We need a compact six-axis robot arm for arc welding small steel parts in crowded cells. Our customers now weld these by hand, and loose cables on bigger robots catch on their fixtures. It should carry 8 kg at 971 mm reach, with the load's centre up to 100 mm beyond the tool face, plus our 4 kg wire feeder somewhere on the arm. It has to swivel at least 150 degrees each way. The first three joints should reach 280 deg/s and the last three 450. The arm should repeat within 0.1 mm at the torch tip and weigh under 70 kg, so that a small hoist can place it. Most will stand on the floor, but some will hang from a ceiling or a wall.

It bolts to our bed with four M12 screws on a 190 mm square. The torch mount takes six M4 screws on a 66 mm circle, with a 4 mm dowel on the same circle, and its cable is up to 40 mm thick. Our cabinet drives 200 V servo motors, 2,250 W in all. The arm also has to bring 250 A at 60% duty to the feeder. Expect 5 to 40 °C, dust and spatter. It must hold its pose when power drops, must know its position after a year unplugged, and no joint may run on until it tears its cables.

We'll build 400 a year, as a middle-priced product. We're a machine shop with an assembly bay. There's no money for hard dies at this volume, and we don't make precision reducers ourselves.

**Design reasoning**

**What the load asks of each joint**

The worst case is the arm stretched level, with the 8 kg centred 100 mm beyond the tool face and the feeder on the elbow. I estimate the links at 11.9 kg (upper arm), 10.6 (elbow), 7.2 (forearm) and 3.2 (wrist).

- Shoulder: 8 × 1.12 + 3.2 × 0.96 + 7.2 × 0.72 + 10.6 × 0.41 + 4 × 0.48 + 11.9 × 0.2 = 25.9 kg·m, × 9.81 = 254 Nm.
- Elbow: 10.0 kg·m × 9.81 = 98 Nm.
- Roll and bend: the load sits √(82² + 206²) = 222 mm from the bend axis. That is 17.4 Nm, or about 19 Nm with the wrist itself.

**1. Two cheeks, so that cables and drive don't share a bore**

A one-sided upper arm is lighter, but its harness must then pass through the shoulder reducer. A hollow unit such as the swivel's is 170 mm across, and the shoulder drum is only 160. With two cheeks, a compact 138 mm reducer carries one side. A thin 80 x 100 mm ball bearing on a hollow stub carries the other, with a 66 mm passage for the harness. The bearing's outer ring slides in its bore, so it puts no axial load on the reducer.

The links are 410 mm (upper arm) and 490 mm (forearm, offset 45), with the shoulder 70 mm ahead of the swivel. Reach to the bend axis is 70 + 410 + √(490² + 45²) = 972 mm.

**2. The flange stands beside the bend axis**

If the two axes crossed, the bend hub and its gears would block the torch cable. I set the flange axis 82 mm ahead. The hub's 49 mm radius and the cable liner's 24.5 mm then fit side by side, and the cable runs straight through a 49 mm bore. The price is a longer lever on the bend drive and more work for the controller.

**3. Drives sized at full stretch**

| Axis | Motor and total ratio | Rated / peak | Needed at rest |
|---|---|---|---|
| Swivel | 400 W, 99.8 | 101 / 300 Nm | none on a floor |
| Shoulder | 850 W, 115 | 260 / 600 Nm | 254 Nm |
| Elbow | 600 W, 69 | 112 / 330 Nm | 98 Nm |
| Roll | 150 W, 62.5 | 21 / 56 Nm | 19 Nm |
| Bend | 150 W, 62.5 | 21 / 44 Nm | 19 Nm |
| Twist | 100 W, 32.4 | 8.8 / 18 Nm | depends on the torch's offset |

The shoulder shows the working: 2.7 Nm × 115 × 0.85 = 264 Nm, and its reducer is rated for 260. At 6,500 rpm it could turn at 6,500 / 115 × 6 = 339 deg/s; I set 326.

Shoulder and elbow motors lie in line with cycloidal reducers. The swivel and roll motors drive hollow reducers by belts, which leaves their bores free for cables. Both wrist motors sit in the forearm, since their mass at the flange would load the bend, roll, elbow and shoulder. The twist drive runs through the hollow bend reducer to a bevel pair and spur gears.

**4. Castings for the links**

Die casting needs dies that we can't pay for. Milling each hollow link from solid would turn most of the block into chips. So the links are sand-cast A356, heat-treated to T6, with walls of about 4 to 7 mm and 1.2 degrees of draft. Seats, bores, joint faces and clearances are then milled or turned. Eight ribs and an 8 mm floor tie the turret's hub to its skirt and pedestal.

**5. Stops that match what hits them**

Stretched with 8 kg at the tool face and at full speed, the arm brings about ½ × 21.5 kg·m² × (5.69 rad/s)² = 350 J to the swivel's stop. A rigid stop would pass that blow into the castings. I use a replaceable S355 tower, 25 x 18 mm, which yields at 355 × 25 × 18² / 4 = 719 Nm. It takes the energy in 350 / 719 = 0.49 rad, or 28 degrees of bending; the feeder and a load 100 mm further out make that about 390 J and 31 degrees. Even the motor's top speed, 391 deg/s, bends it only 45, and it lets the dog by at about 56. The dog that strikes it is 42CrMo4 and stays straight.

The roll turns more than a full circle, so its pin pushes a loose ring dog to the end of a gap, at 193 degrees. Shoulder and elbow land on urethane-faced buffers.

**6. A harness that twists only where it has length**

Eighteen leads and a gas hose run from the base through the swivel. All but the shoulder motor's two go on through the shoulder stub and the cable cheek, and those for the wrist through the elbow and neck. They are gripped on both sides of each joint that they pass. The swivel twists them 170 degrees over 0.48 m, which is 354 degrees a metre against a rating of 360.

Welding current is shared by six 10 mm² leads: 6 × 129 A × 0.5 for bundling and heat = 387 A. The feeder's outlets are in the cable cheek's back wall, where no link passes their plugs.

Acetal sleeves keep the leads off metal. In the 70 mm stub bores, cooling from 20 to 5 °C costs about 70 × 15 × 87 × 10⁻⁶ = 0.09 mm, which is the whole press fit. The swivel pipe and both stub liners are therefore pinned as well.

A 4 Ah cell at 0.2 mA keeps the encoders' turn counts for 20,000 h, or 2.3 years.

**Making**

- Nine sand castings in A356: base, turret, two cheeks, elbow housing, neck, forearm, its cover and the wrist housing.
- Laser-cut sheet and plate: lids, covers, motor plates and setting plates.
- Turned aluminium: stubs, adapters, roll carrier and pulleys. The pulleys' grooves are then milled.
- Turned acetal: pipes and liners.
- Steel: the flange is turned C45; the spur gears are hobbed 42CrMo4, hardened at the teeth.
- Bought: motors with brakes and absolute encoders, reducers, bearings, belts, bevel gears, seals, connectors and grommets.

**Assembly and service**

1. Fit the swivel reducer and stop to the base, then the turret, swivel motor and belt.
2. Slide in the shoulder drive and fit its stub. Hang the drive cheek on the output.
3. Build the elbow with its two drives on the bench and bolt it to the cheek. Slide the cable cheek over both bearings and onto its pins.
4. Bolt on the neck. Build forearm and wrist aside, set the gear play and belts, and join them to the neck.
5. Pull in and clamp the harness, plug in the motors, close the covers on liquid gasket, run in and set the origins.

Lids on elbow and forearm open the motor plugs. Each cover that has been opened is wiped and gets fresh gasket. In the base the harness comes apart at a coupling, the encoder board and the sockets. Changing the swivel belt is the awkward job: the arm must be lifted, the floor plate dropped and the harness, which the belt surrounds, unplugged.

**Check against the brief**

- Load of 8 kg at 100 mm, with feeder: to be tested. The shoulder needs 254 of its 260 Nm on estimated masses, which leaves only 2%; roll and bend need 19 of their 21. The links must be weighed and a work cycle's torque worked out before release; too much means lighter links.
- Reach 971 mm: met, 972 mm.
- Swivel 150 degrees: met, 170.
- Speeds: met by ratio, at least 326 deg/s on the first three joints and 518 on the last three; with the full load, to be tested.
- Repeatability 0.1 mm: to be tested, and missed where the twist's load reverses. Two spur meshes with 0.05 mm of play each, at 40 mm radius, leave 0.0025 rad at the flange. That is 0.25 mm at a torch tip 100 mm off the axis if the load reverses. Each mesh needs a split gear, sprung harder than the load that reverses; spring and tooth width have to be worked out.
- Under 70 kg: met on estimate. The arm is rated at 56 kg, and the link estimates, with base and turret, add up to 61; the first one must be weighed.
- Floor and ceiling: met at the anchors, where the shoulder's peak torque, with the upright arm's inertia pushing 780 N at shoulder height, brings about 600 + 780 × 0.376 = 890 Nm. Across the square's diagonal the worst M12 then carries about 890 / 0.27 + 73 × 9.81 / 4 = 3,500 N, and an 8.8 screw can be tightened to some 40,000 N. The swivel bearings' tilt rating isn't known, and must be checked against that 890 Nm. Wall: missed in part. The stretched arm brings about 285 Nm to the swivel against 101 rated, so it must stay within about 20 degrees of plumb. Is that enough for the buyer's wall cells? A full swing takes a motor of 1.27 × 285 / 101 = 3.6 Nm and a larger reducer, and overruns the cabinet's 2,250 W.
- Bed, torch mount and 40 mm cable: met, with four 14 mm holes on a 190 mm square, six M4 and a 4 mm dowel on a 66 mm circle, and a 49 mm bore.
- 200 V and 2,250 W: met, 2,250 W.
- 250 A at 60%: met by calculation: 387 A in the leads, with sockets rated for 350 A at 40% and 290 A at 60%.
- Position after a year: met by calculation, 2.3 years.
- Loose cables: not shown. The harness lies inside, but the feeder's leads beyond the cheek and the torch cable run outside; their lengths and guides must be worked out for all poses.
- Holding without power: to be tested. Every motor has a brake, whose holding torque must be checked at full stretch.
- Runaway: met by calculation at the swivel. To be tested at the roll, whose stop isn't worked out for a full-speed blow; that sum comes first, and a thicker pin if it fails. Missed at shoulder and elbow, whose buffers hold peak torque but not a full-speed blow; the controller's braking must prevent that. Both need stops that yield like the swivel's, worked out for that blow, at the cost of some travel. Missed at bend and twist, which have no hard stop: no internal harness crosses them, but the torch cable does. Each needs a hard stop: the bend's must act before the wrist strikes the forearm, 2.5 mm past its travel, and the twist's before it wrings that cable. A plain stop leaves the twist under half a turn each way instead of a full one; more takes a loose dog like the roll's.
- 5 to 40 °C, dust and spatter: to be tested. Reducers and wrist gears are sealed. Bare sheet on a milled seat would let dust in to belts and plugs, so every cover lies on liquid gasket that stays soft.
- No hard dies: met. Price: not costed; it must be, at 400 a year, before release.

Two more weak spots need endurance tests. Leads in the neck's coil bend at about 4 diameters, where 8 is usual, so they need a wider neck or leads rated for 4. The turret's corners between pedestal and drum are estimated at 53 MPa at peak torque, close to the casting's endurance limit of 55 to 60. A crack there could drop the arm, so these corners need thicker walls or larger fillets until the stress is well below that limit.

The model that follows has none of these changes yet; they must be made before release, the wall's larger swivel drive only if the buyer needs the full swing.

design.py (build123d, millimetres) builds the pieces and their assembly, and ends with product, the parts list, where each made piece names the folder of its shop programs. Its other words: bodies: what moves as one, the first standing still; joins: how the copies of a body hold; joints: a tree, each at 0 in the pose drawn; stops: copies that meet at the end of a range; couples: gears, screws, belts and cables; followers: pushed along until they touch; cables: drawn only; order: each copy with the way it comes from, and how far; show: about six seconds of the product at work; stands: false if it is held, hung or bolted down; mounted: what a wall, door or bench holds; pushed: stays until it is moved on; part_of: the larger machine; yearly: how many are made in a year; spec: the ratings, loads, sizes and flows of such a product; drives: what moves each axis; tools: tool points with their payload; unit: two parts of one bought reducer or screw. Part 1 of 5:

FILE: design.py
"""Six-axis arc welding arm: 8 kg payload, 971 mm reach, offset hollow wrist."""

import math
from dataclasses import dataclass
from functools import cache

from build123d import *


X, Y, Z = Vector(1, 0, 0), Vector(0, 1, 0), Vector(0, 0, 1)

# ---------------------------------------------------------------- skeleton
SHOULDER_AHEAD, SHOULDER_HEIGHT = 70, 376
ARM_LENGTH = 410
ROLL_OFFSET, FOREARM_LENGTH = 45, 490
WRIST_OFFSET, FLANGE_DROP = 82, 106
ARM_LEAN, FOREARM_RISE = 30, 37.5
BEND_RANGE = [-70, 170]

# Each link is drawn in its own frame; the robot's front is -x and its cable side is -y.
WORLD = Location()
ARM = Pos(-SHOULDER_AHEAD, 0, SHOULDER_HEIGHT) * Rot(0, ARM_LEAN, 0)
ELBOW = ARM * Pos(0, 0, ARM_LENGTH) * Rot(0, FOREARM_RISE - ARM_LEAN, 0)
ROLL = ELBOW * Pos(0, 0, ROLL_OFFSET)
WRIST = ROLL * Pos(-FOREARM_LENGTH, 0, 0)
TWIST = WRIST * Pos(-WRIST_OFFSET, 0, 0)
SHOULDER = Pos(-SHOULDER_AHEAD, 0, SHOULDER_HEIGHT)

# ---------------------------------------------------------------- shop sizes
DRAFT, STOCK, WALL = 1.2, 2.5, 6  # sand castings
SLOPE = math.tan(math.radians(DRAFT))
LEAD, SLIP, PRESS, SHEET = 0.5, 0.04, 0.09, 2  # lead-in chamfer, play of a pilot, grip of a pressed sleeve, covers
WIDE_SLIP, RING_GRIP, RUBBER_GRIP = 0.17, 0.03, 0.3  # play of a large pilot, grip on a bearing's ring, grip of rubber in a bore
PITCH = {3: 0.5, 4: 0.7, 5: 0.8, 6: 1, 8: 1.25, 12: 1.5, 16: 1.5, 20: 1.5}
CLEAR = {3: 3.4, 4: 4.5, 5: 5.5, 6: 6.6, 8: 9, 12: 14}
CAP_HEAD = {3: (5.5, 2.5), 4: (7, 3), 5: (8.5, 4), 6: (10, 5), 8: (13, 6), 12: (18, 10)}  # ISO 4762: across, key
BUTTON_HEAD = {3: (5.7, 1.65, 2), 4: (7.6, 2.2, 2.5), 5: (9.5, 2.75, 3)}  # ISO 7380: across, high, key
EDGE_BREAK = 0.3  # of the cut edges that a hand meets: tumbled, or chamfered on the pieces that are too long for that
KEYED = 0.3  # play of a laser-cut block in the pocket that takes its blows
CLINCH_SHANK = 5.4  # of an M4 self-clinching nut
DIAMOND_LAND, DIAMOND_WAIST = 0.18, 0.7  # of a diamond pin's head, as shares of its diameter
DIAMOND_PRESS = 0.03  # of its ground shank in an H7 hole
SLEEVE_PIN = (4, 10, 0.5)  # ISO 13337 light spring pin: across, long, wall; it keys each acetal sleeve that the harness drags on, whose press fit slackens in the cold
ORIGIN_PIN = 5  # the setter's pin: it passes both links of an axis only at that axis' origin

# ---------------------------------------------------------------- base
ANCHOR_SQUARE, FOOT_LUG, FOOT_UNDER, FOOT_TOP = 190, 18, 8, 20
DRUM_R, DRUM_TOP = 111, 194
THROAT, BOX_FRONT, BOX_BACK, BOX_HALF, BOX_TOP = 67, 121, 255, 112, 186
PANEL_TOP, PANEL_TILT, PANEL_SIZE = 186, 60, (128, 196)
SIDE_PAD, SIDE_PLATE, SIDE_MID = -111, (112, 76), 50
CONNECTOR_Y, CONNECTOR_DOWN = 37, 76
SWIVEL_SEAT, SWIVEL_LEDGE, SWIVEL_MOTOR_X, SWIVEL_PLATE = 172, 127, 162.2, 5
STOP_X, STOP_T, STOP_SEAT, STOP_WING, STOP_TOWER, STOP_PAD = 127.5, 25, 150, (46, 14), (9, 196), (2, 9)  # the swivel's stop: half widths and heights
LID_SEAT = BOX_TOP - SHEET
SWIVEL_ORIGIN = (100, 65)  # radius and angle of the origin pin
DATUM = 111.5  # of the foot's milled flats from the axis

# ---------------------------------------------------------------- turret and elbow drums
SKIRT_R, SKIRT_UNDER, SKIRT_TOP, TURRET_FLOOR = 118, 197, 235, 218
SKIRT_FLOOR, RIB_T, RIB_COUNT = 8, 6, 8  # the floor round the hub, and the ribs that tie the hub to skirt and pedestal
PEDESTAL_FRONT, PEDESTAL_HALF, PEDESTAL_BACK_R = -100, 70, 116
SHOULDER_R, ELBOW_R = 80, 87
DRUM_FAR, SHOULDER_NEAR, STUB_SEAT = 90, -75, -66
LUG_FRONT, LUG_HALF, LUG_TOP, DOG_SEAT = -135, 50, 225, 208
DOG_HALF, DOG_T, DOG_FRONT, LUG_BUFFER_H = 21, 25, -136, 9
DOG_FINGER, DOG_TIP = (17, 8), 187  # its depth and half width; where it ends
SHOULDER_ORIGIN = (Z * 90).rotate(Axis.Y, 145)  # from the axis to the origin pin, with the arm upright
ROOF_AT, ROOF_TILT = (60, 0, 279), 29
BOSS_R, BOSS_FACE, BOSS_BACK = 74, -117, 46
BUFFER_D, BUFFER_H = 22, 16
CORE_D, CORE_SEAT, SHOULDER_SOCKET, ELBOW_SOCKET = 18, 7, 28, 15  # the steel core of a buffer, its screw's seat, and how deep it is sunk
MOTOR_FACE, STUB_PILOT, STUB_BORE, STUB_FLANGE, STUB_BOLTS = 50, 106, 70, 130, (5, 59)  # the motor draws out through the pilot
CHEEK_BEARING, CHEEK_BEARING_AT = (80, 100, 10), -86  # 6816
CARRIER_D, CARRIER_SEAT, CARRIER_T, CARRIER_MOUTH = 134, -104, 10, 118
ROLL_MOTOR_AT, ROLL_POST, BOSS_SIDE, HUMP_TOP = (16, 37), 35, 56, 79

# ---------------------------------------------------------------- upper arm
ARM_FOOT_R, ARM_HEAD_R = 79, 82
BOW_BACK_R, BOW_FRONT_R, BOW_FRONT_AT = 534, 360, (-370, 208)
NEAR_IN, NEAR_OUT, FAR_IN, FAR_OUT = -78, -120, 92, 135
WEB_LOW, WEB_HIGH, WEB_BACK, WEB_CORNER = 92, 278, 102, 24
HUB_FLOOR, PILOT_DEEP, PILOT_RIM = 121, 5, 112  # the rim round each output's pilot clears the heads of the case's screws
HATCH = [(50, 147), (97, 139), (106, 306), (79, 311)]

# ---------------------------------------------------------------- neck and forearm
COLLAR_R, COLLAR_SEAT_R, COLLAR_BACK, COLLAR_FRONT = 76, 64.5, 118, 138
NECK_R, NECK_BORE, NECK_END, NECK_FLANGE_R, NECK_PILOT = 47, 41, 265, 72, 90
FORE_FLANGE, FORE_NOSE, FORE_ROOT_HALF, FORE_TIP_R, FORE_CLEAR_R = 273, 442, 63.5, 49.5, 73
DECK, FORE_CREASE, FORE_FAR, CROWN_HALF = -29, 50, 70, 34
COVER_START, COVER_LIP, COVER_CREASE, COVER_CROWN, COVER_WALL = 276.5, 4, -47, -65, 4
BEND_MOTOR_X, TWIST_MOTOR_X, MOTOR_PLATE, BEND_SEAT, FORE_ROOM_HALF = -379.2, -313.7, 4, -17, 53

# ---------------------------------------------------------------- wrist
HUB_FACE, HUB_FAR, HUB_R, HUB_FAR_R, HUB_LEAN = 1, 56, 49, 39.5, (-5, 6)
RING_R, RING_BAND_R, RING_TOP, RING_SEAM, RING_UNDER = 52, 55, -45, -77, -93
CAP_SEAT, CAP_HALF = -55, 29
FLANGE_D, FLANGE_BORE, FLANGE_CIRCLE = 78, 54, 66
FLANGE_BEARING, FLANGE_SHOULDERS, BEARING_SUNK = (70, 86, 8), (73.5, 82.5), 1.5  # RA7008, and the shoulders that its maker asks
MODULE, RING_TEETH, IDLER_TEETH, PINION_TEETH, BACKLASH = 0.8, 100, 54, 17, 0.025  # off each gear's teeth: 0.05 of play in each mesh
BEVEL_TEETH, BEVEL_FACE = (20, 40), 6
PINION_Y, GEAR_SLOT, GEAR_FACE, IDLER_TOP, CASE_UNDER = 32, (-60.5, -35), (-59.5, -53), -36.5, -65
PINION_BEARINGS, PINION_SEATS = ((10, 26, 8), (6, 19, 6)), (-32, 12)  # a 6000 under the bevel wheel and a 626 over it, and their undersides
IDLER_BEARING, IDLER_THROW, IDLER_ENDS = (8, 19, 6), 0.25, (10, 6)  # two 698 on an eccentric pin; its throw, its head and its tip
RING_SEAL, SEAL_TOP = (55, 63, 5), -47
BEND_ORIGIN_R = 55


# ---------------------------------------------------------------- bought drive units
@dataclass(frozen=True)
class Motor:
    """AC servo motor: the face at z = 0, the shaft up."""
    square: float
    circle: float
    screw: int
    pilot: float
    shaft: float
    shaft_length: float
    length: float
    brake: float = 26
    cap: float = 28  # radius of the encoder's cover
    encoder: float = 20
    flange: float = 8


@dataclass(frozen=True)
class Reducer:
    """The seat of the case's flange at z = 0, the output up; bolts are (count, radius, thread). Negative lengths put the flange at the input end."""
    flange_d: float
    flange: float
    body_d: float
    body: float
    output_d: float
    output: float
    case_bolts: tuple
    output_bolts: tuple
    hollow: float = 0
    input_d: float = 0
    input: float = 0
    dowels: tuple = (6, 8)  # across: in the case's flange, in the output
    starts: tuple = (22.5, 0)  # where their bolts begin


MOTOR_850 = Motor(80, 90, 5, 70, 19, 28, 118, 26, 19)
MOTOR_600 = Motor(80, 90, 5, 70, 19, 28, 100, 26, 19)
MOTOR_400 = Motor(80, 90, 5, 70, 14, 28, 96)
MOTOR_150 = Motor(60, 70, 4, 50, 8, 22, 90, 22, 18)
MOTOR_100 = Motor(60, 70, 4, 50, 8, 25, 80, 22, 18)
SWIVEL_UNIT = Reducer(170, 14, 140, 26, 128, 30, (12, 78, 6), (8, 52, 8), 44, 56, 43, starts=(15, 22.5))
MAIN_UNIT = Reducer(138, 12, 113, 28, 104, 22, (8, 62.5, 6), (8, 38, 8))
ROLL_UNIT = Reducer(110, 10, 85, 26, 84, 20, (12, 51, 4), (8, 33, 5), 21, 26, 42, (4, 5), (15, 0))
BEND_UNIT = Reducer(76, -8, 62, -17, 58, 20, (8, 34.5, 3), (12, 24.5, 4), 14, 26, 28, (3, 3))
ANVIL_COLLAR = (10.6, 5)  # bore and length, in the inner end of that unit's wave generator: a mandrel through the output backs it while its bearing is pressed in


@dataclass(frozen=True)
class Pulley:
    """HTD pulley along z: a flange or hub up to z = start, then the teeth. A key drives it, and a set screw keeps it in line."""
    teeth: int
    pitch: float
    bore: float
    width: float
    screw: int
    start: float

    @property
    def r(self):
        return self.teeth * self.pitch / math.tau - {3: 0.38, 5: 0.57}[self.pitch]

    @property
    def groove(self):
        """Across, deep."""
        return {3: (2, 1.25), 5: (3, 2.1)}[self.pitch]

    @property
    def screw_at(self):
        return self.start / 2 if self.start > 6 else self.start + self.width / 2


SWIVEL_SMALL, SWIVEL_LARGE = Pulley(26, 5, 14, 12, 4, 2), Pulley(44, 5, 56, 12, 4, 2)
WRIST_SMALL, WRIST_LARGE = Pulley(32, 3, 8, 8, 3, 1.5), Pulley(40, 3, 26, 8, 3, 1.5)
TWIST_SMALL, TWIST_LARGE = Pulley(16, 3, 8, 8, 3, 13), Pulley(44, 3, 8, 8, 3, 1.5)
KEYS = {8: (2, 8, 1.2, 1), 26: (2, 8, 1.2, 1), 14: (5, 12, 3, 2.3), 19: (6, 18, 3.5, 2.8), 56: (5, 12, 3, 2.3)}  # DIN 6885, by shaft: square, long, deep in the shaft and in the hub
MOTOR_KEY_AT, END_KEY_AT = 7.5, 1  # from a motor's face, and from another shaft's end


# ---------------------------------------------------------------- drawing aids
def on(at, out, along=None):
    """The plane through a point that looks along out."""
    out = Vector(out).normalized()
    along = Vector(along) if along else (Y if abs(out.X) > 0.999 else X)
    return Plane(Vector(at), x_dir=along - out * along.dot(out), z_dir=out)


def at_y(y):
    """A sketch plane with the x and z of the link; it looks toward -y."""
    return Plane.XZ.offset(-y)


def around(count, radius, centre, out, start=0):
    plane = on(centre, out)
    return spaced(plane, radius, [start + 360 * k / count for k in range(count)])


def spaced(plane, radius, angles):
    return [plane.from_local_coords((radius * math.cos(math.radians(a)), radius * math.sin(math.radians(a)))) for a in angles]


def corners(plane, dx, dy):
    return [plane.from_local_coords((i * dx, j * dy)) for i in (-1, 1) for j in (-1, 1)]


def moved(points, by):
    return [Vector(p) + by for p in points]


def in_y(points, y):
    return [Vector(x, y, z) for x, z in points]


def heading(a, b):
    return math.degrees(math.atan2(b.Y - a.Y, b.X - a.X))


def meet(a, ra, b, rb):
    """Where two circles cross, to the left of the line from a to b."""
    a, b = Vector(a), Vector(b)
    way = (b - a).normalized()
    reach = (ra**2 - rb**2 + (b - a).length ** 2) / (2 * (b - a).length)
    return a + way * reach + Z.cross(way) * math.sqrt(ra**2 - reach**2)


def outline(points, plane=Plane.XY):
    """A closed sketch through points; a third number is the radius of that corner."""
    with BuildSketch(plane) as sketch:
        with BuildLine():
            Polyline(*[p[:2] for p in points], close=True)
        make_face()
        for p in points:
            if len(p) > 2:
                fillet(sketch.vertices().sort_by_distance((*p[:2], 0))[0], p[2])
    return sketch.sketch


def chamfered(points):
    """The points of a turned section (radius, z); a third number is the chamfer of that corner."""
    out = []
    for before, p, after in zip(points[-1:] + points, points, points[1:] + points[:1]):
        here = Vector(*p[:2])
        ends = [here + (Vector(*q[:2]) - here).normalized() * p[2] for q in (before, after)] if len(p) > 2 else [here]
        out += [(round(e.X, 3), round(e.Y, 3)) for e in ends]
    return out


def section(points):
    return outline(chamfered(points), Plane.XZ)


def spun(points, at=(0, 0, 0), out=Z):
    """A solid of revolution about any axis, from (radius, height, corner radius) points."""
    plane = on(at, out)
    return Solid.revolve(outline(points, Plane(plane.origin, plane.x_dir, -plane.y_dir)).face(), 360, Axis(plane.origin, plane.z_dir))


def rod(d, at, out, length, taper=0):
    if taper:
        return Solid.make_cone(d / 2, d / 2 - length * math.tan(math.radians(taper)), length, on(at, out))
    return Solid.make_cylinder(d / 2, length, on(at, out))


def key_seat(shaft, z):
    """The plane of a key's underside, on the +x side of a shaft; the key begins at z."""
    _, length, deep, _ = KEYS[shaft]
    return on((shaft / 2 - deep, 0, z + length / 2), X, Z)


@cache
def make_key(square, length):
    with BuildPart() as key:
        with BuildSketch():
            SlotOverall(length, square)
        extrude(amount=square)
    return key.part


def key_on(shaft, z):
    return key_seat(shaft, z).location * make_key(*KEYS[shaft][:2])


def block(x, y, z):
    return Solid.make_box(x[1] - x[0], y[1] - y[0], z[1] - z[0], Plane((x[0], y[0], z[0])))


def drafted(sketch, out, length, angle=DRAFT):
    """The sketch drawn out along the pull, with draft."""
    plane = Plane(sketch.face())
    solid = Solid.extrude_taper(plane.to_local_coords(sketch.face()), Z * length, angle).moved(plane.location)
    return solid if (solid.center() - plane.origin).dot(out) > 0 else solid.mirror(plane)


def softened(solid, axis, r):
    """With the edges of its last face along that axis rounded."""
    return solid.fillet(r, solid.faces().sort_by(axis)[-1].edges())


def both_ways(sketch, near, far):
    """Drawn from the parting at y = 0 toward both sides."""
    return drafted(sketch, -Y, near).fuse(drafted(sketch, Y, far))


def ridge(at, out, parting=0):
    """All that lies beyond a face square to the parting, which leans away from it on both sides."""
    plane = on(Vector(at.X, parting, at.Z), out.cross(Y), Y)
    way = plane.y_dir.dot(out)
    points = [(0, 0), (200, -200 * SLOPE * way), (200, 200 * way), (-200, 200 * way), (-200, -200 * SLOPE * way)]
    return Solid.extrude(outline(points, plane.offset(-200)).face(), plane.z_dir * 400)


# ---------------------------------------------------------------- machined features: the pieces cut them, the programs read them
@dataclass
class Hole:
    """Drilled, tapped or reamed from the face at each point; out is the side that the tool comes from."""
    note: str
    kind: str
    d: float
    depth: float
    out: Vector
    at: list
    over: float = 0.5

    @property
    def drill(self):
        return {"drill": self.d, "tap": round(self.d - PITCH.get(self.d, 0), 1), "ream": self.d - 0.2}[self.kind]

    @property
    def drill_depth(self):
        return self.depth + {"drill": 0, "tap": 2 * PITCH.get(self.d, 0), "ream": 1}[self.kind]

    @property
    def point(self):
        return self.drill / 2 / math.tan(math.radians(59))

    def solids(self):
        wide = [(self.d / 2, self.over), (self.d / 2, -self.depth)]
        narrow = [(self.drill / 2, -self.depth), (self.drill / 2, -self.drill_depth)] * (self.kind != "drill")
        tool = spun([(0, self.over), *wide, *narrow, (0, -self.drill_depth - self.point)])
        return [tool.moved(on(p, self.out).location) for p in self.at]


@dataclass
class Round:
    """A round seat with its floor at each point. A fit is a bore with a lead-in, that high over its floor."""
    note: str
    d: float
    out: Vector
    at: list
    over: float
    fit: float = 0
    island: float = 0

    def solids(self):
        r = self.d / 2
        lead = [(r, self.fit - LEAD), (r + LEAD, self.fit), (r + LEAD, self.over)] if self.fit else [(r, self.over)]
        tool = spun([(self.island / 2, 0), (r, 0), *lead, (self.island / 2, self.over)])
        return [tool.moved(on(p, self.out).location) for p in self.at]


@dataclass
class Flat:
    """A milled face, pocket or window with its floor at each point; size is (along, across, corner radius)."""
    note: str
    size: tuple
    out: Vector
    at: list
    over: float
    along: Vector = None

    def solids(self):
        w, h, r = self.size
        face = outline([(i * w / 2, j * h / 2, r) for i, j in ((1, 1), (-1, 1), (-1, -1), (1, -1))]).face()
        return [Solid.extrude(face, Z * self.over).moved(on(p, self.out, self.along).location) for p in self.at]


def tapped(note, d, depth, out, at, over=0.5):
    return Hole(note, "tap", d, depth, out, at, over)


def drilled(note, d, depth, out, at, over=0.5):
    return Hole(note, "drill", d, depth, out, at, over)


def reamed(note, d, depth, out, at, over=0.5):
    return Hole(note, "ream", d, depth, out, at, over)


def dowel_length(d):
    return max(2 * d, 8)


def dowel_hole(note, d, out, at):
    """For one half of a dowel."""
    return reamed(note, d, dowel_length(d) / 2 + 0.5, out, at)


CASE, OUTPUT = 0, 1


def bolts_of(u, part, centre, out):
    """Of a reducer's case or output."""
    count, radius, _ = (u.case_bolts, u.output_bolts)[part]
    return around(count, radius, centre, out, u.starts[part])


def dowel_of(u, part, centre, out):
    """It clocks that part, between its first two bolts."""
    count, radius, _ = (u.case_bolts, u.output_bolts)[part]
    return around(1, radius, centre, out, u.starts[part] + 180 / count)


def machine(features):
    """Cuts the features from the part that is being built."""
    for holes in (False, True):
        if tools := [solid for feature in features if isinstance(feature, Hole) == holes for solid in feature.solids()]:
            add(tools, mode=Mode.SUBTRACT)


def pierce(plane, points, d):
    """Round holes in the sketch that is being built on that plane."""
    with Locations(*[tuple(plane.to_local_coords(Vector(p)))[:2] for p in points]):
        Circle(d / 2, mode=Mode.SUBTRACT)


# ================================================================ base
PANEL = on((PANEL_TOP, 0, BOX_TOP), Z.rotate(Axis.Y, PANEL_TILT), X)  # x runs down the slope
PANEL_MID = PANEL.shift_origin(PANEL.from_local_coords((PANEL_SIZE[0] / 2 + 3, 0)))
SIDE = on((0, SIDE_PAD, SIDE_MID), -Y)
ANCHORS = corners(Plane.XY.offset(FOOT_TOP), ANCHOR_SQUARE / 2, ANCHOR_SQUARE / 2)
SWIVEL_BOLTS = bolts_of(SWIVEL_UNIT, CASE, Z * SWIVEL_SEAT, Z)
SWIVEL_DOWEL = dowel_of(SWIVEL_UNIT, CASE, Z * SWIVEL_SEAT, Z)
LEDGE_BOLTS = corners(on((SWIVEL_MOTOR_X, 0, SWIVEL_LEDGE), Z), 14, 58)
FLOOR_BOLTS = spaced(Plane.XY.offset(FOOT_UNDER), 94, (-80, 80, 150, 210)) + [Vector(x, y, FOOT_UNDER) for x in (142, 236) for y in (-90, 90)]
PANEL_BOLTS = [PANEL_MID.from_local_coords((x, y)) for x in (-54, -10, 30, 54) for y in (-91, 91)]
LID_BOLTS = corners(on((164, 0, LID_SEAT), Z), 12, 44)
STOP_BOLTS = [Vector(STOP_X, side * (STOP_WING[0] - 8), STOP_SEAT) for side in (-1, 1)]
SIDE_BOLTS, BOARD_POSTS = corners(SIDE, 49, 31), corners(SIDE, 17, 14)
ORIGIN_SEAT = on((0, -104, 172), -Y)
ORIGIN_BOLTS = [ORIGIN_SEAT.from_local_coords(p) for p in ((-17, 6), (17, 6), (-11, -12), (11, -12))]
TAG_SEAT = on((0, -105, 117), -Y)
TAG_BOLTS = [TAG_SEAT.from_local_coords((x, 0)) for x in (-23, 23)]
EARTH_AT, BOX_SCREW_AT = Vector(242, -113, 60), Vector(175, -108, 149)
PANEL_LUG_AT, LUG_T, LUG_END = PANEL_MID.from_local_coords((-36, 0)), 0.8, Vector(14, 0, 2.2)  # the protective earth's own screw
INLETS = [Vector(BOX_BACK - 2, y, z) for y, z in ((58, 42), (86, 28), (86, 54))]  # welding current, gas and the wire feeder's circuits
CONNECTORS = [PANEL.shift_origin(PANEL.from_local_coords((CONNECTOR_DOWN, y))).offset(SHEET) for y in (-CONNECTOR_Y, CONNECTOR_Y)]
CONNECTOR_BOLTS = [p for plane in CONNECTORS for p in corners(plane, 41.5, 16)]  # Han 10B: 83 x 32
INLET_D = (20, 12, 20)


def base_plan(inset, z):
    """Drum, throat and box, seen from above."""
    with BuildSketch(Plane.XY.offset(z)) as plan:
        Circle(DRUM_R - inset)
        Rectangle(BOX_FRONT + 30, 2 * (THROAT - inset), align=(Align.MIN, Align.CENTER))
        with Locations(((BOX_FRONT + BOX_BACK) / 2, 0)):
            RectangleRounded(BOX_BACK - BOX_FRONT - 2 * inset, 2 * (BOX_HALF - inset), 12 - inset)
        fillet([v for v in plan.vertices() if abs(abs(v.Y) - THROAT + inset) < 0.01], 6 + inset)
    return plan.sketch


@cache
def base_body():
    with BuildPart() as body:
        add(drafted(base_plan(0, FOOT_UNDER), Z, BOX_TOP + 1.5 - FOOT_UNDER))
        split(bisect_by=PANEL.offset(1.5), keep=Keep.BOTTOM)
        fillet([e for e in body.edges().group_by(Axis.Z)[-1] if e.center().X < PANEL_TOP - 1], 5)
        add(rod(2 * DRUM_R + 1, Z * FOOT_UNDER, Z, DRUM_TOP + STOCK - FOOT_UNDER, DRAFT))
        with BuildSketch(Plane.XY.offset(FOOT_UNDER), mode=Mode.PRIVATE) as foot:
            RectangleRounded(ANCHOR_SQUARE + 2 * FOOT_LUG, ANCHOR_SQUARE + 2 * FOOT_LUG, FOOT_LUG)
        blend = spun([(0, FOOT_UNDER), (170, FOOT_UNDER), (170, FOOT_TOP + 1.5), (DRUM_R + 0.3, FOOT_TOP + 1.8, 4), (DRUM_R - 1, FOOT_TOP + 10), (0, FOOT_TOP + 10)])
        add(drafted(foot.sketch, Z, 30) & blend)
        add([rod(2 * FOOT_LUG - 1, (p.X, p.Y, FOOT_UNDER), -Z, FOOT_UNDER + STOCK, 3) for p in ANCHORS])
        side_pad = [(-63, SIDE_PAD - 4, 6), (63, SIDE_PAD - 4, 6), (63, -70), (-63, -70)]
        add(softened(drafted(outline(side_pad, Plane.XY.offset(FOOT_UNDER)), Z, 88), Axis.Z, 5))
        earth_pad = [(228, EARTH_AT.Y - 3, 2), (BOX_BACK - 1, EARTH_AT.Y - 3, 4), (BOX_BACK - 1, -95), (228, -95)]
        add(drafted(outline(earth_pad, Plane.XY.offset(FOOT_UNDER)), Z, 62))
    return body.part


@cache
def base_room():
    """The core, with its prints through the floor and the reducer's bore."""
    with BuildPart() as room:
        add(drafted(base_plan(WALL + 0.5, FOOT_TOP - 2), Z, BOX_TOP - 8 - FOOT_TOP + 2))
        split(bisect_by=PANEL.offset(-8), keep=Keep.BOTTOM)
        add(drafted(outline([(-56, SIDE_PAD + 9, 5), (56, SIDE_PAD + 9, 5), (56, -60), (-56, -60)], Plane.XY.offset(FOOT_TOP - 2)), Z, 71))
        add(rod(2 * DRUM_R - 2, (0, 0, SWIVEL_SEAT - 17), Z, 40), mode=Mode.SUBTRACT)
        add(block((STOP_X - 24, STOP_X + 23.5), (5 - THROAT, THROAT - 5), (STOP_SEAT - 5, BOX_TOP)), mode=Mode.SUBTRACT)
        for side in (-1, 1):
            beside_the_belt = sorted((side * (STOP_WING[0] - 16), side * (STOP_WING[0] + 4)))
            add(block((STOP_X - 10, STOP_X + 10), beside_the_belt, (STOP_SEAT - 17, STOP_SEAT)), mode=Mode.SUBTRACT)
            ledge = sorted((side * 47, side * BOX_HALF))
            add(block((BOX_FRONT, SWIVEL_MOTOR_X + 26), ledge, (SWIVEL_LEDGE + 1, SWIVEL_LEDGE + 12)), mode=Mode.SUBTRACT)
        add([rod(17, p + Z * 2, -Z, 4, 10) for p in LEDGE_BOLTS], mode=Mode.SUBTRACT)
        with BuildSketch(Plane.XY.offset(FOOT_TOP), mode=Mode.PRIVATE) as mouth:
            Circle(86)
            Rectangle(150, 104, align=(Align.MIN, Align.CENTER))
            with Locations((179, 0)):
                RectangleRounded(100, 164, 10)
        add(drafted(mouth.sketch, -Z, 50))
        add(rod(SWIVEL_UNIT.body_d - 2 * STOCK, (0, 0, SWIVEL_SEAT - 20), Z, 70, DRAFT))
        add(rod(SWIVEL_UNIT.flange_d + 8, (0, 0, SWIVEL_SEAT + STOCK), Z, 50, DRAFT))
    return room.part


BASE_CUTS = [
    Round("foot pads", 2 * FOOT_LUG + 4, -Z, [Vector(p.X, p.Y, 0) for p in ANCHORS], 4),
    drilled("anchor holes", CLEAR[12], 23, -Z, [Vector(p.X, p.Y, 0) for p in ANCHORS]),
    Flat("datum flats, for the bed's pins", (20, 44, 6.5), -Z, [Vector(-DATUM - 10, p.Y, FOOT_TOP + 3) for p in ANCHORS[:2]], FOOT_TOP + 6),
    Flat("datum flat", (44, 20, 6.5), -Z, [Vector(ANCHORS[2].X, -DATUM - 10, FOOT_TOP + 3)], FOOT_TOP + 6),
    tapped("floor plate", 4, 12, -Z, FLOOR_BOLTS),
    Round("motor bosses", 20, -Z, LEDGE_BOLTS, 3),
    tapped("motor plate", 6, 14.5, -Z, LEDGE_BOLTS),
    Round("top rim", 2 * DRUM_R, Z, [Vector(0, 0, DRUM_TOP)], 4),
    Round("reducer seat", SWIVEL_UNIT.flange_d + 4, Z, [Vector(0, 0, SWIVEL_SEAT)], 4),
    Round("reducer pilot", SWIVEL_UNIT.body_d, Z, [Vector(0, 0, SWIVEL_SEAT - 19)], 20, 19),
    tapped("reducer", SWIVEL_UNIT.case_bolts[2], 19, Z, SWIVEL_BOLTS),
    dowel_hole("reducer dowel", SWIVEL_UNIT.dowels[CASE], Z, SWIVEL_DOWEL),
    reamed("origin pin", ORIGIN_PIN, 10, Z, spaced(Plane.XY.offset(DRUM_TOP), SWIVEL_ORIGIN[0], SWIVEL_ORIGIN[1:])),
    Flat("dog's way", (40, 36, 7.5), Z, [Vector(117, side * 62, BOX_TOP) for side in (-1, 1)], 3),
    Flat("lid seat", (90, 106, 7.5), Z, [Vector(155, 0, LID_SEAT)], 5),
    Flat("belt window", (24, 70, 8), Z, [Vector(164, 0, BOX_TOP - 10)], 11),
    Flat("stop's pocket", (STOP_T + 12.4, 2 * STOP_WING[0] + KEYED, 6.1), Z, [Vector(STOP_X, 0, STOP_SEAT)], BOX_TOP + 2 - STOP_SEAT),
    tapped("lid", 4, 10, Z, LID_BOLTS),
    tapped("swivel stop", 8, 20, Z, STOP_BOLTS),
    Round("anchor seats", 25, Z, ANCHORS, 3),
    Flat("panel seat", (180, PANEL_SIZE[1] + 4, 10), PANEL.z_dir, [PANEL_MID.origin], 4),
    Flat("panel window", (104, 150, 12), PANEL.z_dir, [PANEL_MID.from_local_coords((5, 0, -10))], 11),
    tapped("panel", 4, 10, PANEL.z_dir, PANEL_BOLTS),
    Flat("side plate seat", (132, 104, 10), -Y, [SIDE.origin], 6),
    Flat("battery window", (86, 56, 7.5), -Y, [SIDE.offset(-13).origin], 14),
    tapped("side plate", 5, 13, -Y, SIDE_BOLTS),
    Flat("origin seat", (70, 44, 9.5), -Y, [ORIGIN_SEAT.origin + Z * 2], 7),
    tapped("origin plate", 5, 10, -Y, ORIGIN_BOLTS),
    Flat("tag seat", (70, 17, 6.5), -Y, [TAG_SEAT.origin], 7),
    tapped("tag", 4, 10, -Y, TAG_BOLTS),
    Round("earth seat", 15, -Y, [EARTH_AT], 4),
    tapped("earth screw", 6, 12, -Y, [EARTH_AT]),
    drilled("spare earth hole", 4.2, 6, -Y, [EARTH_AT - Z * 28 + X * 3], 3),
    Round("screw seat", 9, -Y, [BOX_SCREW_AT], 3),
    tapped("box screw", 4, 8, -Y, [BOX_SCREW_AT]),
    *[Round("inlet seat", d + 9, X, [p], 4) for d, p in zip(INLET_D, INLETS)],
    *[tapped("inlet", d, 9, X, [p]) for d, p in zip(INLET_D, INLETS)],
]


def make_base():
    with BuildPart() as base:
        add(base_body())
        add(base_room(), mode=Mode.SUBTRACT)
        machine(BASE_CUTS)
    return base.part


FLOOR = on((0, 0, FOOT_UNDER), -Z)
LID = on((0, 0, LID_SEAT), Z)
SWIVEL_MOTOR = on((SWIVEL_MOTOR_X, 0, SWIVEL_LEDGE - SWIVEL_PLATE), Z, Y)


BUSH_D, BUSH_LONG, BUSH_RIM = 37, 8, (21, 2)
BRACKET, BRACKET_HALF = on((55, 33, 33), -X, Y), 23  # the middle of its bush, on the side of the swivel's loop
GUIDE, GUIDE_T, GUIDE_BAR = Plane.XY.offset(116), 6, 3  # it lies on the bracket, just under the swivel pipe
BRACKET_BOLTS, GUIDE_BOLTS = ([Vector(BRACKET.origin.X + BUSH_LONG / 2, BRACKET.origin.Y + y, z) for y in (-18, 18)] for z in (FOOT_UNDER, GUIDE.origin.Z))
BRACKET_CUTS = [tapped("floor plate", 4, 10, -Z, BRACKET_BOLTS), tapped("guide", 4, 10, Z, GUIDE_BOLTS)]
COUPLING, COUPLING_SIZE = on((180, 37, FOOT_UNDER), Z), (18, 44, 16)  # where its halves meet, and the size of each
COUPLING_BOLTS = [COUPLING.from_local_coords((COUPLING_SIZE[0] / 2, y)) for y in (-17, 17)]


def motor_bolts(motor, plane):
    return spaced(plane, motor.circle / 2, (45, 135, 225, 315))


def make_floor_plate():
    with BuildPart() as plate:
        with BuildSketch(FLOOR):
            Circle(101)
            Rectangle(150, 128, align=(Align.MIN, Align.CENTER))
            with Locations((185, 0)):
                RectangleRounded(120, 196, 10)
            pierce(FLOOR, FLOOR_BOLTS + BRACKET_BOLTS + COUPLING_BOLTS, CLEAR[4])
        extrude(amount=1.5)
    return plate.part


def make_harness_bracket():
    """It stands on the floor plate, holds the fixed end of the swivel's loop, and carries the guide."""
    foot, top = (BRACKET.origin.Z - z for z in (FOOT_UNDER, GUIDE.origin.Z))
    with BuildPart() as bracket:
        with BuildSketch(BRACKET):
            add(outline([(-BRACKET_HALF, foot), (-BRACKET_HALF, top), (BRACKET_HALF, top), (BRACKET_HALF, foot)]))
            add(outline([(-13, -30, 6), (-13, top + 16, 6), (13, top + 16, 6), (13, -30, 6)]), mode=Mode.SUBTRACT)
            Circle(BUSH_D / 2, mode=Mode.SUBTRACT)
        extrude(amount=-BUSH_LONG)
        machine(BRACKET_CUTS)
    return bracket.part


def make_harness_guide():
    """Its bar keeps the bundle from turning, so that the lay twists only in the straight pipe; each lead slides and turns in it."""
    window, (near, far) = BUSH_D / 2 + 1, GUIDE_BOLTS
    with BuildPart() as guide:
        with BuildSketch(GUIDE):
            Circle(window + 7)
            add(outline([(0, -window), (near.X + 7, near.Y - 7, 5), (far.X + 7, far.Y + 7, 5), (far.X - 7, far.Y + 7, 5), (0, window)]))
            with BuildSketch(mode=Mode.SUBTRACT) as windows:
                Circle(window)
                Rectangle(GUIDE_BAR, 2 * window + 2, mode=Mode.SUBTRACT)
                fillet([v for v in windows.vertices() if abs(v.X) < GUIDE_BAR], 2)
            pierce(GUIDE, GUIDE_BOLTS, CLEAR[4])
        extrude(amount=GUIDE_T)
    return guide.part


PANEL_CUTS = [drilled("clinch nuts", CLINCH_SHANK, SHEET + 1, PANEL.z_dir, [*CONNECTOR_BOLTS, PANEL_LUG_AT + PANEL.z_dir * SHEET])]


def make_connector_panel():
    with BuildPart() as panel:
        with BuildSketch(PANEL_MID):
            RectangleRounded(*PANEL_SIZE, 6)
            with Locations(*[tuple(PANEL_MID.to_local_coords(c.origin))[:2] for c in CONNECTORS]):
                RectangleRounded(64, 36, 3, mode=Mode.SUBTRACT)  # Han 10B cut-out
            pierce(PANEL_MID, PANEL_BOLTS, CLEAR[4])
        extrude(amount=SHEET)
        machine(PANEL_CUTS)
    return panel.part


def make_box_lid():
    """It is forked round the swivel's stop, with room for that to bend, and slides out backward."""
    with BuildPart() as lid:
        with BuildSketch(LID):
            with Locations((148, 0)):
                RectangleRounded(72, 102, 6)
            pierce(LID, LID_BOLTS, CLEAR[4])
            with Locations((STOP_X - 10, 0)):
                RectangleRounded(STOP_T + 22, 2 * (STOP_TOWER[0] + STOP_STROKE), 1, mode=Mode.SUBTRACT)
        extrude(amount=SHEET)
    return lid.part


# Stretched with 8 kg at full speed the arm brings 350 J. The tower bends at 720 Nm, and takes them in 28 degrees, which is 4 degrees more of the swivel;
# it would let the dog by only at twice that. The pads take a knock at teaching speed. A bent stop is replaced.
STOP_BAR, STOP_ROOT, STOP_STROKE = 50, 4, 12  # the width of its flat bar, the fillet at its tower's root, and its room in the lid
STOP_SHOULDER = STOP_SEAT + STOP_WING[1]
SWIVEL_STOP_CUTS = [
    Flat("top", (50, 120, 10), Z, [Vector(STOP_X, 0, STOP_TOWER[1])], 5),
    drilled("screws", CLEAR[8], STOP_WING[1] + 1, Z, moved(STOP_BOLTS, Z * STOP_WING[1])),
]


def swivel_stop_blank():
    return block((STOP_X - STOP_T / 2, STOP_X + STOP_T / 2), (-STOP_WING[0], STOP_WING[0]), (STOP_SEAT, STOP_SEAT + STOP_BAR))


def make_swivel_stop():
    """Its wings lie in a pocket of the base, whose walls take the blow; the screws only hold it down."""
    with BuildPart() as stop:
        add(swivel_stop_blank())
        for side in (-1, 1):
            tower, end, top = side * STOP_TOWER[0], side * (STOP_WING[0] + 1), STOP_SEAT + STOP_BAR
            over_wing = outline([(tower, STOP_SHOULDER, STOP_ROOT), (end, STOP_SHOULDER), (end, top), (tower, top)], Plane.YZ.offset(STOP_X))
            extrude(over_wing, STOP_T, both=True, mode=Mode.SUBTRACT)
        machine(SWIVEL_STOP_CUTS)
    return stop.part


def make_side_plate():
    with BuildPart() as plate:
        with BuildSketch(SIDE):
            RectangleRounded(*SIDE_PLATE, 3)
            pierce(SIDE, SIDE_BOLTS, CLEAR[5])
            pierce(SIDE, BOARD_POSTS, CLEAR[4])
        extrude(amount=SHEET)
    return plate.part


ORIGIN_T, TAG_T = 10, 8
ORIGIN_CUTS = [drilled("screws", CLEAR[5], ORIGIN_T + 1, -Y, moved(ORIGIN_BOLTS, -Y * ORIGIN_T)),
               reamed("origin pin", 6, ORIGIN_T + 1, -Y, [ORIGIN_SEAT.from_local_coords((0, 7, ORIGIN_T))])]


def make_origin_plate():
    with BuildPart() as plate:
        extrude(outline([(-25, -19, 4), (25, -19, 4), (25, 22, 2), (-12, 22, 1), (-12, 15, 2), (-25, 15, 2)], ORIGIN_SEAT), ORIGIN_T, dir=-Y)
        machine(ORIGIN_CUTS)
    return plate.part


TAG_CUTS = [drilled("screws", CLEAR[4], TAG_T + 1, -Y, moved(TAG_BOLTS, -Y * TAG_T)), Round("heads", 7.5, -Y, moved(TAG_BOLTS, -Y * 3), 6)]


def make_tag_plate():
    with BuildPart() as plate:
        with BuildSketch(TAG_SEAT):
            SlotOverall(62, 16)
        extrude(amount=TAG_T)
        machine(TAG_CUTS)
    return plate.part


SWIVEL_PLATE_CUTS = [tapped("motor", MOTOR_400.screw, SWIVEL_PLATE + 2, Z, motor_bolts(MOTOR_400, SWIVEL_MOTOR.offset(SWIVEL_PLATE)))]


def make_swivel_motor_plate():
    with BuildPart() as plate:
        with BuildSketch(SWIVEL_MOTOR):
            RectangleRounded(90, 84, 4)
            RectangleRounded(136, 50, 8)
            Circle(MOTOR_400.pilot / 2 + 0.1, mode=Mode.SUBTRACT)
            with Locations(*[tuple(SWIVEL_MOTOR.to_local_coords(p))[:2] for p in LEDGE_BOLTS]):
                SlotCenterToCenter(4, CLEAR[6], rotation=90, mode=Mode.SUBTRACT)  # the belt's tension
        extrude(amount=SWIVEL_PLATE)
        machine(SWIVEL_PLATE_CUTS)
    return plate.part


BOARD_SIZE, BOARD_CORNER, BOARD_T, BOARD_POST = (80, 52), 6, 1.6, 10
BOARD_PLUGS, BOARD_TRUNK, BOARD_PLUG = [(x, y) for y in (20, -20) for x in (-29, 0, 29)], (34, 0), 6  # the encoders' plugs, the trunk's, their height
BOARD_CELL, CELL_SIZE = (-11, 0), (18.5, 50.5)  # an ER18505 cell in two Keystone 54 clips: across and long
BOARD = on(SIDE.offset(-BOARD_POST).origin, Y, X)


def make_battery_board():
    with BuildPart() as board:
        with BuildSketch():
            RectangleRounded(*BOARD_SIZE, BOARD_CORNER)
            pierce(BOARD, BOARD_POSTS, 4.3)
        extrude(amount=BOARD_T)
    return board.part


# ================================================================ turret
ROOF = on(ROOF_AT, Z.rotate(Axis.Y, ROOF_TILT), X)
ROOF_BOLTS = corners(ROOF, 24, 60)
TURRET_SEAT = SWIVEL_SEAT + SWIVEL_UNIT.output
TURRET_BOLTS = bolts_of(SWIVEL_UNIT, OUTPUT, Z * TURRET_SEAT, Z)
TURRET_DOWEL = dowel_of(SWIVEL_UNIT, OUTPUT, Z * TURRET_SEAT, Z)
DOG_BOLTS = corners(Plane((DOG_FRONT + DOG_T / 2, 0, DOG_SEAT)), 6, 14.5)
LUG_BUFFERS = [Vector(-128, side * LUG_HALF, 215) for side in (-1, 1)]
SHOULDER_BUFFER = Vector(0, -PEDESTAL_HALF - 2, 274)
BLOCK_SEAT = on((-73, -PEDESTAL_HALF + 1, 276), -Y)
BLOCK_BOLTS = [BLOCK_SEAT.from_local_coords((x, 0)) for x in (-8, 8)]
PEDESTAL_SCREW = Vector(54, -PEDESTAL_HALF + 1, 270)
PLUG_OUT = (-X).rotate(Axis.Y, 31)
PLUG_AT = SHOULDER.position + Y * 24 + PLUG_OUT * (SHOULDER_R - 2.5)
DRAIN_AT, DRAIN_MOUTH, DRAIN_D = Vector(PEDESTAL_FRONT - 4, 30, 305), 7, 4  # the floor of its spot face
EYE_OUT = Z.rotate(Axis.Y, 25)
EYE_BOLTS = [SHOULDER.position + Y * y + EYE_OUT * (SHOULDER_R - 3) for y in (-36, 60)]  # plugged threads for two M8 lifting eyes
SWIVEL_PIPE_SEAT, PIPE_COLLAR, PIPE_TOP = 48, 2, 236
PIPE_PIN_AT = Vector(SWIVEL_PIPE_SEAT / 2, 0, TURRET_SEAT + 5.5)  # its middle: half is in the pipe, half in a slot of the seat
SKIRT_ORIGIN = spaced(Plane.XY.offset(SKIRT_UNDER), SWIVEL_ORIGIN[0], SWIVEL_ORIGIN[1:])


def joint_bolts(centre):
    """Of a shoulder or elbow drum: the reducer's on its far end, the stub's on its near end."""
    return (bolts_of(MAIN_UNIT, CASE, centre + Y * DRUM_FAR, Y), around(*STUB_BOLTS, centre + Y * STUB_SEAT, -Y, 90))


def drum_body(centre, r, near):
    far, near = DRUM_FAR + STOCK, near - STOCK
    return spun([(0, near), (r + near * SLOPE, near), (r, 0), (r - far * SLOPE, far), (0, far)], centre, Y)


def drum_room(centre, r):
    near, far, mouth = STUB_PILOT / 2 - STOCK, MAIN_UNIT.body_d / 2 - STOCK, STUB_FLANGE / 2 - 0.5
    return spun([(0, -105), (mouth - 1, -105), (mouth, STUB_SEAT - STOCK), (near - 0.5, STUB_SEAT - STOCK), (near, STUB_SEAT + 11), (r - WALL - 1.5, STUB_SEAT + 11, 6), (r - WALL, 0),
                 (r - WALL - 1.5, DRUM_FAR - 16, 6), (far, DRUM_FAR - 16), (far - 1.5, 120), (0, 120)], centre, Y)


def drum_cuts(centre, face):
    case, stub = joint_bolts(centre)
    return [
        Round("reducer seat", 200, Y, [centre + Y * DRUM_FAR], 4),
        Round("reducer pilot", MAIN_UNIT.body_d, Y, [centre + Y * (DRUM_FAR - 18)], 19, 18),
        tapped("reducer", MAIN_UNIT.case_bolts[2], 18, Y, case),
        dowel_hole("reducer dowel", MAIN_UNIT.dowels[CASE], Y, dowel_of(MAIN_UNIT, CASE, centre + Y * DRUM_FAR, Y)),
        Round("stub seat", face, -Y, [centre + Y * STUB_SEAT], 13),
        Round("stub pilot, clocked in from the reducer's", STUB_PILOT, -Y, [centre + Y * (STUB_SEAT + 13)], 14, 13),
        tapped("stub", 5, 13, -Y, stub),
    ]


def core_socket(seats, depth):
    """For the steel core of a buffer: its wall takes the blow, and the screw in its floor only keeps the core in."""
    floors = moved(seats, Y * depth)
    return [Round("buffer's socket", CORE_D, -Y, floors, depth + 1, depth), tapped("buffer", 6, 12.5, -Y, floors)]


def origin_lug(centre, near, far):
    """On the turret's drum and on the drive cheek's foot, for the shoulder's origin pin."""
    reach = SHOULDER_ORIGIN.length
    return drafted(outline([(reach - 16, -9), (reach + 8, -8, 7), (reach + 8, 8, 7), (reach - 16, 9)], on(centre + Y * near, Y, SHOULDER_ORIGIN)), Y, far - near)

def pedestal_plan(inset, z, ahead):
    half, front, back = PEDESTAL_HALF - inset, PEDESTAL_FRONT + inset - ahead, PEDESTAL_BACK_R - inset
    heel = math.sqrt(back**2 - half**2)
    with BuildSketch(Plane.XY.offset(z)) as plan:
        with BuildLine():
            Polyline((heel, half), (front, half), (front - half * SLOPE, 0), (front, -half), (heel, -half))
            ThreePointArc((heel, -half), (back, 0), (heel, half))
        make_face()
        fillet([v for v in plan.vertices() if v.X < 0 and v.Y], 17 - inset)
    return plan.sketch


def pedestal(inset, levels):
    """Flat at the sides, round behind, up to the sloping roof; levels are (height, how far the front flares)."""
    with BuildPart() as part:
        loft([pedestal_plan(inset, *level) for level in levels], ruled=True)
        add(ridge(ROOF.offset(3 - 1.8 * inset).origin, ROOF.z_dir), mode=Mode.SUBTRACT)
    return part.part


@cache
def turret_body():
    with BuildPart() as body:
        add(spun([(0, SKIRT_UNDER - 6), (SKIRT_R, SKIRT_UNDER - 6), (SKIRT_R, SKIRT_TOP, 12), (50, SKIRT_TOP + 17), (0, SKIRT_TOP + 17)]))
        add(pedestal(0, ((SKIRT_UNDER + 10, 0), (286, 0), (294, 1), (300, 3.5), (305, 8), (310, 15), (316, 19), (SHOULDER_HEIGHT - 20, 19))))
        blend = [(106, SKIRT_TOP - 10), (106, SKIRT_TOP - 5), (PEDESTAL_HALF, SKIRT_TOP + 12, 12), (PEDESTAL_HALF - 2, SKIRT_TOP + 40)]
        add(Solid.extrude(outline(blend + [(-y, *rest) for y, *rest in blend[::-1]], Plane.YZ.offset(-86)).face(), X * 172) & rod(2 * SKIRT_R - 3, Z * (SKIRT_TOP - 8), Z, 45, 42))
        add(drum_body(SHOULDER.position, SHOULDER_R, SHOULDER_NEAR))
        lug = [(LUG_FRONT - 1, SKIRT_UNDER - 6), (-85, SKIRT_UNDER - 6), (-85, LUG_TOP + 30), (PEDESTAL_FRONT + 1, LUG_TOP + 30), (PEDESTAL_FRONT - 2, LUG_TOP + 7, 10), (LUG_FRONT - 1, LUG_TOP, 12)]
        add(both_ways(outline(lug, Plane.XZ), LUG_HALF + 1.5, LUG_HALF + 1.5))
        add(drafted(outline([(-22, SKIRT_UNDER - 4), (22, SKIRT_UNDER - 4), (22, 213, 8), (-22, 213, 8)], at_y(-105)), -Y, 14))
        add(rod(BUFFER_D + 4, SHOULDER_BUFFER + Y * 4, -Y, 5.5, 10))
        add(origin_lug(SHOULDER.position, PEDESTAL_HALF - 4, DRUM_FAR + STOCK))
        add(ridge(Z * (SKIRT_UNDER - 4.5), -Z), mode=Mode.SUBTRACT)
    return body.part


@cache
def turret_room():
    with BuildPart() as room:
        hub = SWIVEL_PIPE_SEAT / 2 - STOCK
        add(spun([(0, SKIRT_UNDER - 45), (hub, SKIRT_UNDER - 40), (hub, TURRET_FLOOR), (63, TURRET_FLOOR), (76, SKIRT_UNDER + SKIRT_FLOOR, 10), (SKIRT_R - 7, SKIRT_UNDER + SKIRT_FLOOR, 5),
                  (SKIRT_R - 7, SKIRT_TOP - 5, 7), (50, SKIRT_TOP + 10.5), (0, SKIRT_TOP + 10.5)]))
        add(pedestal(WALL + 1, ((TURRET_FLOOR + 4, 0), (SHOULDER_HEIGHT - 20, 0))))
        add(drum_room(SHOULDER.position, SHOULDER_R))
        rib = [(hub + 6, TURRET_FLOOR - 2), (SKIRT_R - 34, SKIRT_TOP + 11), (SKIRT_R - 20, SKIRT_TOP + 55), (SKIRT_R, SKIRT_TOP + 55), (SKIRT_R, SKIRT_UNDER), (hub + 6, SKIRT_UNDER)]
        rib = Solid.extrude(outline(rib, at_y(-RIB_T / 2)).face(), Y * RIB_T)
        add([rib.rotate(Axis.Z, 360 * k / RIB_COUNT) for k in range(RIB_COUNT)], mode=Mode.SUBTRACT)
        boss_end = SHOULDER_BUFFER.Y + SHOULDER_SOCKET + 10
        add(rod(2 * CORE_D + 4, SHOULDER_BUFFER, Y, SHOULDER_SOCKET + 10, 5), mode=Mode.SUBTRACT)
        add(block((-RIB_T / 2 - 1, RIB_T / 2 + 1), (-SKIRT_R, boss_end - 2), (SKIRT_UNDER, SHOULDER_BUFFER.Z)), mode=Mode.SUBTRACT)  # the rib under it rises to carry that boss
        add(block((DOG_FRONT, DOG_FRONT + DOG_T + 10), (-DOG_HALF - 7, DOG_HALF + 7), (SKIRT_UNDER, DOG_SEAT + 14)), mode=Mode.SUBTRACT)
        add(rod(14, SKIRT_ORIGIN[0], Z, 50), mode=Mode.SUBTRACT)
        add([rod(20, p + EYE_OUT, -EYE_OUT, 18, 3) for p in EYE_BOLTS], mode=Mode.SUBTRACT)
        add([rod(14, p + ROOF.z_dir, -ROOF.z_dir, 14) for p in ROOF_BOLTS], mode=Mode.SUBTRACT)
    return room.part


TURRET_CUTS = [
    Flat("underside", (330, 300, 30), -Z, [Vector(-10, 0, SKIRT_UNDER)], 6),
    Round("output pilot", SWIVEL_UNIT.output_d, -Z, [Z * TURRET_SEAT], 6, TURRET_SEAT - SKIRT_UNDER),
    Round("pipe collar", SWIVEL_PIPE_SEAT + 2 * PIPE_COLLAR + 1, -Z, [Z * (TURRET_SEAT + PIPE_COLLAR + 0.5)], PIPE_COLLAR + 1),
    Round("pipe seat", SWIVEL_PIPE_SEAT, -Z, [Z * (TURRET_FLOOR + 2)], TURRET_FLOOR + 1 - TURRET_SEAT, TURRET_FLOOR + 1.5 - PIPE_COLLAR - TURRET_SEAT),
    Flat("slot for the pipe's pin", (SLEEVE_PIN[1] + 4, SLEEVE_PIN[0] + 1.5, 2.5), -Z, [PIPE_PIN_AT + Z * 3], 9),
    tapped("output", SWIVEL_UNIT.output_bolts[2], 19, -Z, TURRET_BOLTS),
    dowel_hole("output dowel", SWIVEL_UNIT.dowels[OUTPUT], -Z, TURRET_DOWEL),
    reamed("swivel's origin pin", ORIGIN_PIN, 46, -Z, SKIRT_ORIGIN),
    Flat("dog notch", (DOG_T + 18, 2 * DOG_HALF + KEYED, 4.1), -Z, [Vector(DOG_FRONT + DOG_T / 2 - 4.5, 0, DOG_SEAT)], 12),
    tapped("dog", 6, 11, -Z, DOG_BOLTS),
    *drum_cuts(SHOULDER.position, STUB_FLANGE + 4),
    reamed("shoulder's origin pin", ORIGIN_PIN, 10, Y, [SHOULDER.position + SHOULDER_ORIGIN + Y * DRUM_FAR]),
    Round("drum end", 190, -Y, [SHOULDER.position + Y * SHOULDER_NEAR], 4),
    *[cut for p, out in zip(LUG_BUFFERS, (-Y, Y)) for cut in (Round("buffer seat", BUFFER_D + 1, out, [p], 3), tapped("buffer", 6, 14, out, [p]))],
    Round("buffer seat", BUFFER_D + 6, -Y, [SHOULDER_BUFFER], 3),
    *core_socket([SHOULDER_BUFFER], SHOULDER_SOCKET),
    Flat("block seat", (50, 30, 6.5), -Y, [BLOCK_SEAT.origin + Z * 4], 3),
    tapped("origin block", 5, 9, -Y, BLOCK_BOLTS),
    Round("screw seat", 10, -Y, [PEDESTAL_SCREW], 3),
    tapped("blanking screw", 5, 9, -Y, [PEDESTAL_SCREW]),
    tapped("origin jig", 5, 5, -Y, [Vector(x, -119, 205) for x in (-11, 11)]),
    Flat("roof seat", (86, 170, 10), ROOF.z_dir, [ROOF.from_local_coords((8, 0))], 5),
    Flat("roof window", (46, 96, 8), ROOF.z_dir, [ROOF.offset(-11).origin], 12),
    tapped("roof lid", 4, 8, ROOF.z_dir, ROOF_BOLTS),
    Round("plug seat", 13, PLUG_OUT, [PLUG_AT], 4),
    tapped("vent plug", 8, 7, PLUG_OUT, [PLUG_AT]),
    Round("lifting eyes' seats", 20, EYE_OUT, EYE_BOLTS, 4),
    tapped("lifting eyes", 8, 20, EYE_OUT, EYE_BOLTS),
    Round("drain's spot face", DRAIN_MOUTH, -X, [DRAIN_AT], 12),
    drilled("drain", DRAIN_D, 18, -X, [DRAIN_AT]),
]


def make_turret():
    with BuildPart() as turret:
        add(turret_body())
        add(turret_room(), mode=Mode.SUBTRACT)
        machine(TURRET_CUTS)
    return turret.part


def make_roof_lid():
    with BuildPart() as lid:
        with BuildSketch(ROOF):
            RectangleRounded(62, 134, 6)
            pierce(ROOF, ROOF_BOLTS, CLEAR[4])
        extrude(amount=SHEET)
    return lid.part


DOG_BAR, DOG_GRIP = 25, 4.5  # the width of its bar, and what its screws clamp
DOG_CUTS = [
    Flat("tip", (50, 70, 10), -Z, [Vector(DOG_FRONT + DOG_T / 2, 0, DOG_TIP)], 5),
    Flat("wings", (50, 40, 7.5), -Z, [Vector(DOG_FRONT + DOG_T / 2, side * (DOG_FINGER[1] + 20), SKIRT_UNDER) for side in (-1, 1)], DOG_BAR),
    Flat("heel", (30, 40, 7.5), -Z, [Vector(DOG_FRONT + DOG_FINGER[0] + 15, 0, SKIRT_UNDER)], DOG_BAR),
    Round("heads", 10.5, -Z, moved(DOG_BOLTS, -Z * DOG_GRIP), 7),
    drilled("screws", CLEAR[6], DOG_GRIP + 1, -Z, moved(DOG_BOLTS, -Z * DOG_GRIP)),
]


def swivel_dog_blank():
    return block((DOG_FRONT, DOG_FRONT + DOG_T), (-DOG_HALF, DOG_HALF), (DOG_SEAT - DOG_BAR, DOG_SEAT))


def make_swivel_dog():
    """It fills the lug's notch, whose walls take the blow; its finger stays straight under the 40 kN that bend the stop."""
    with BuildPart() as dog:
        add(swivel_dog_blank())
        machine(DOG_CUTS)
    return dog.part


BLOCK_T = 8
BLOCK_CUTS = [drilled("screws", CLEAR[5], BLOCK_T + 1, -Y, moved(BLOCK_BOLTS, -Y * BLOCK_T))]


def make_origin_block():
    with BuildPart() as part:
        extrude(outline([(-21, -9, 6), (21, -9, 6), (21, 17, 6), (-21, 17, 6)], BLOCK_SEAT), BLOCK_T, dir=-Y)
        machine(BLOCK_CUTS)
    return part.part
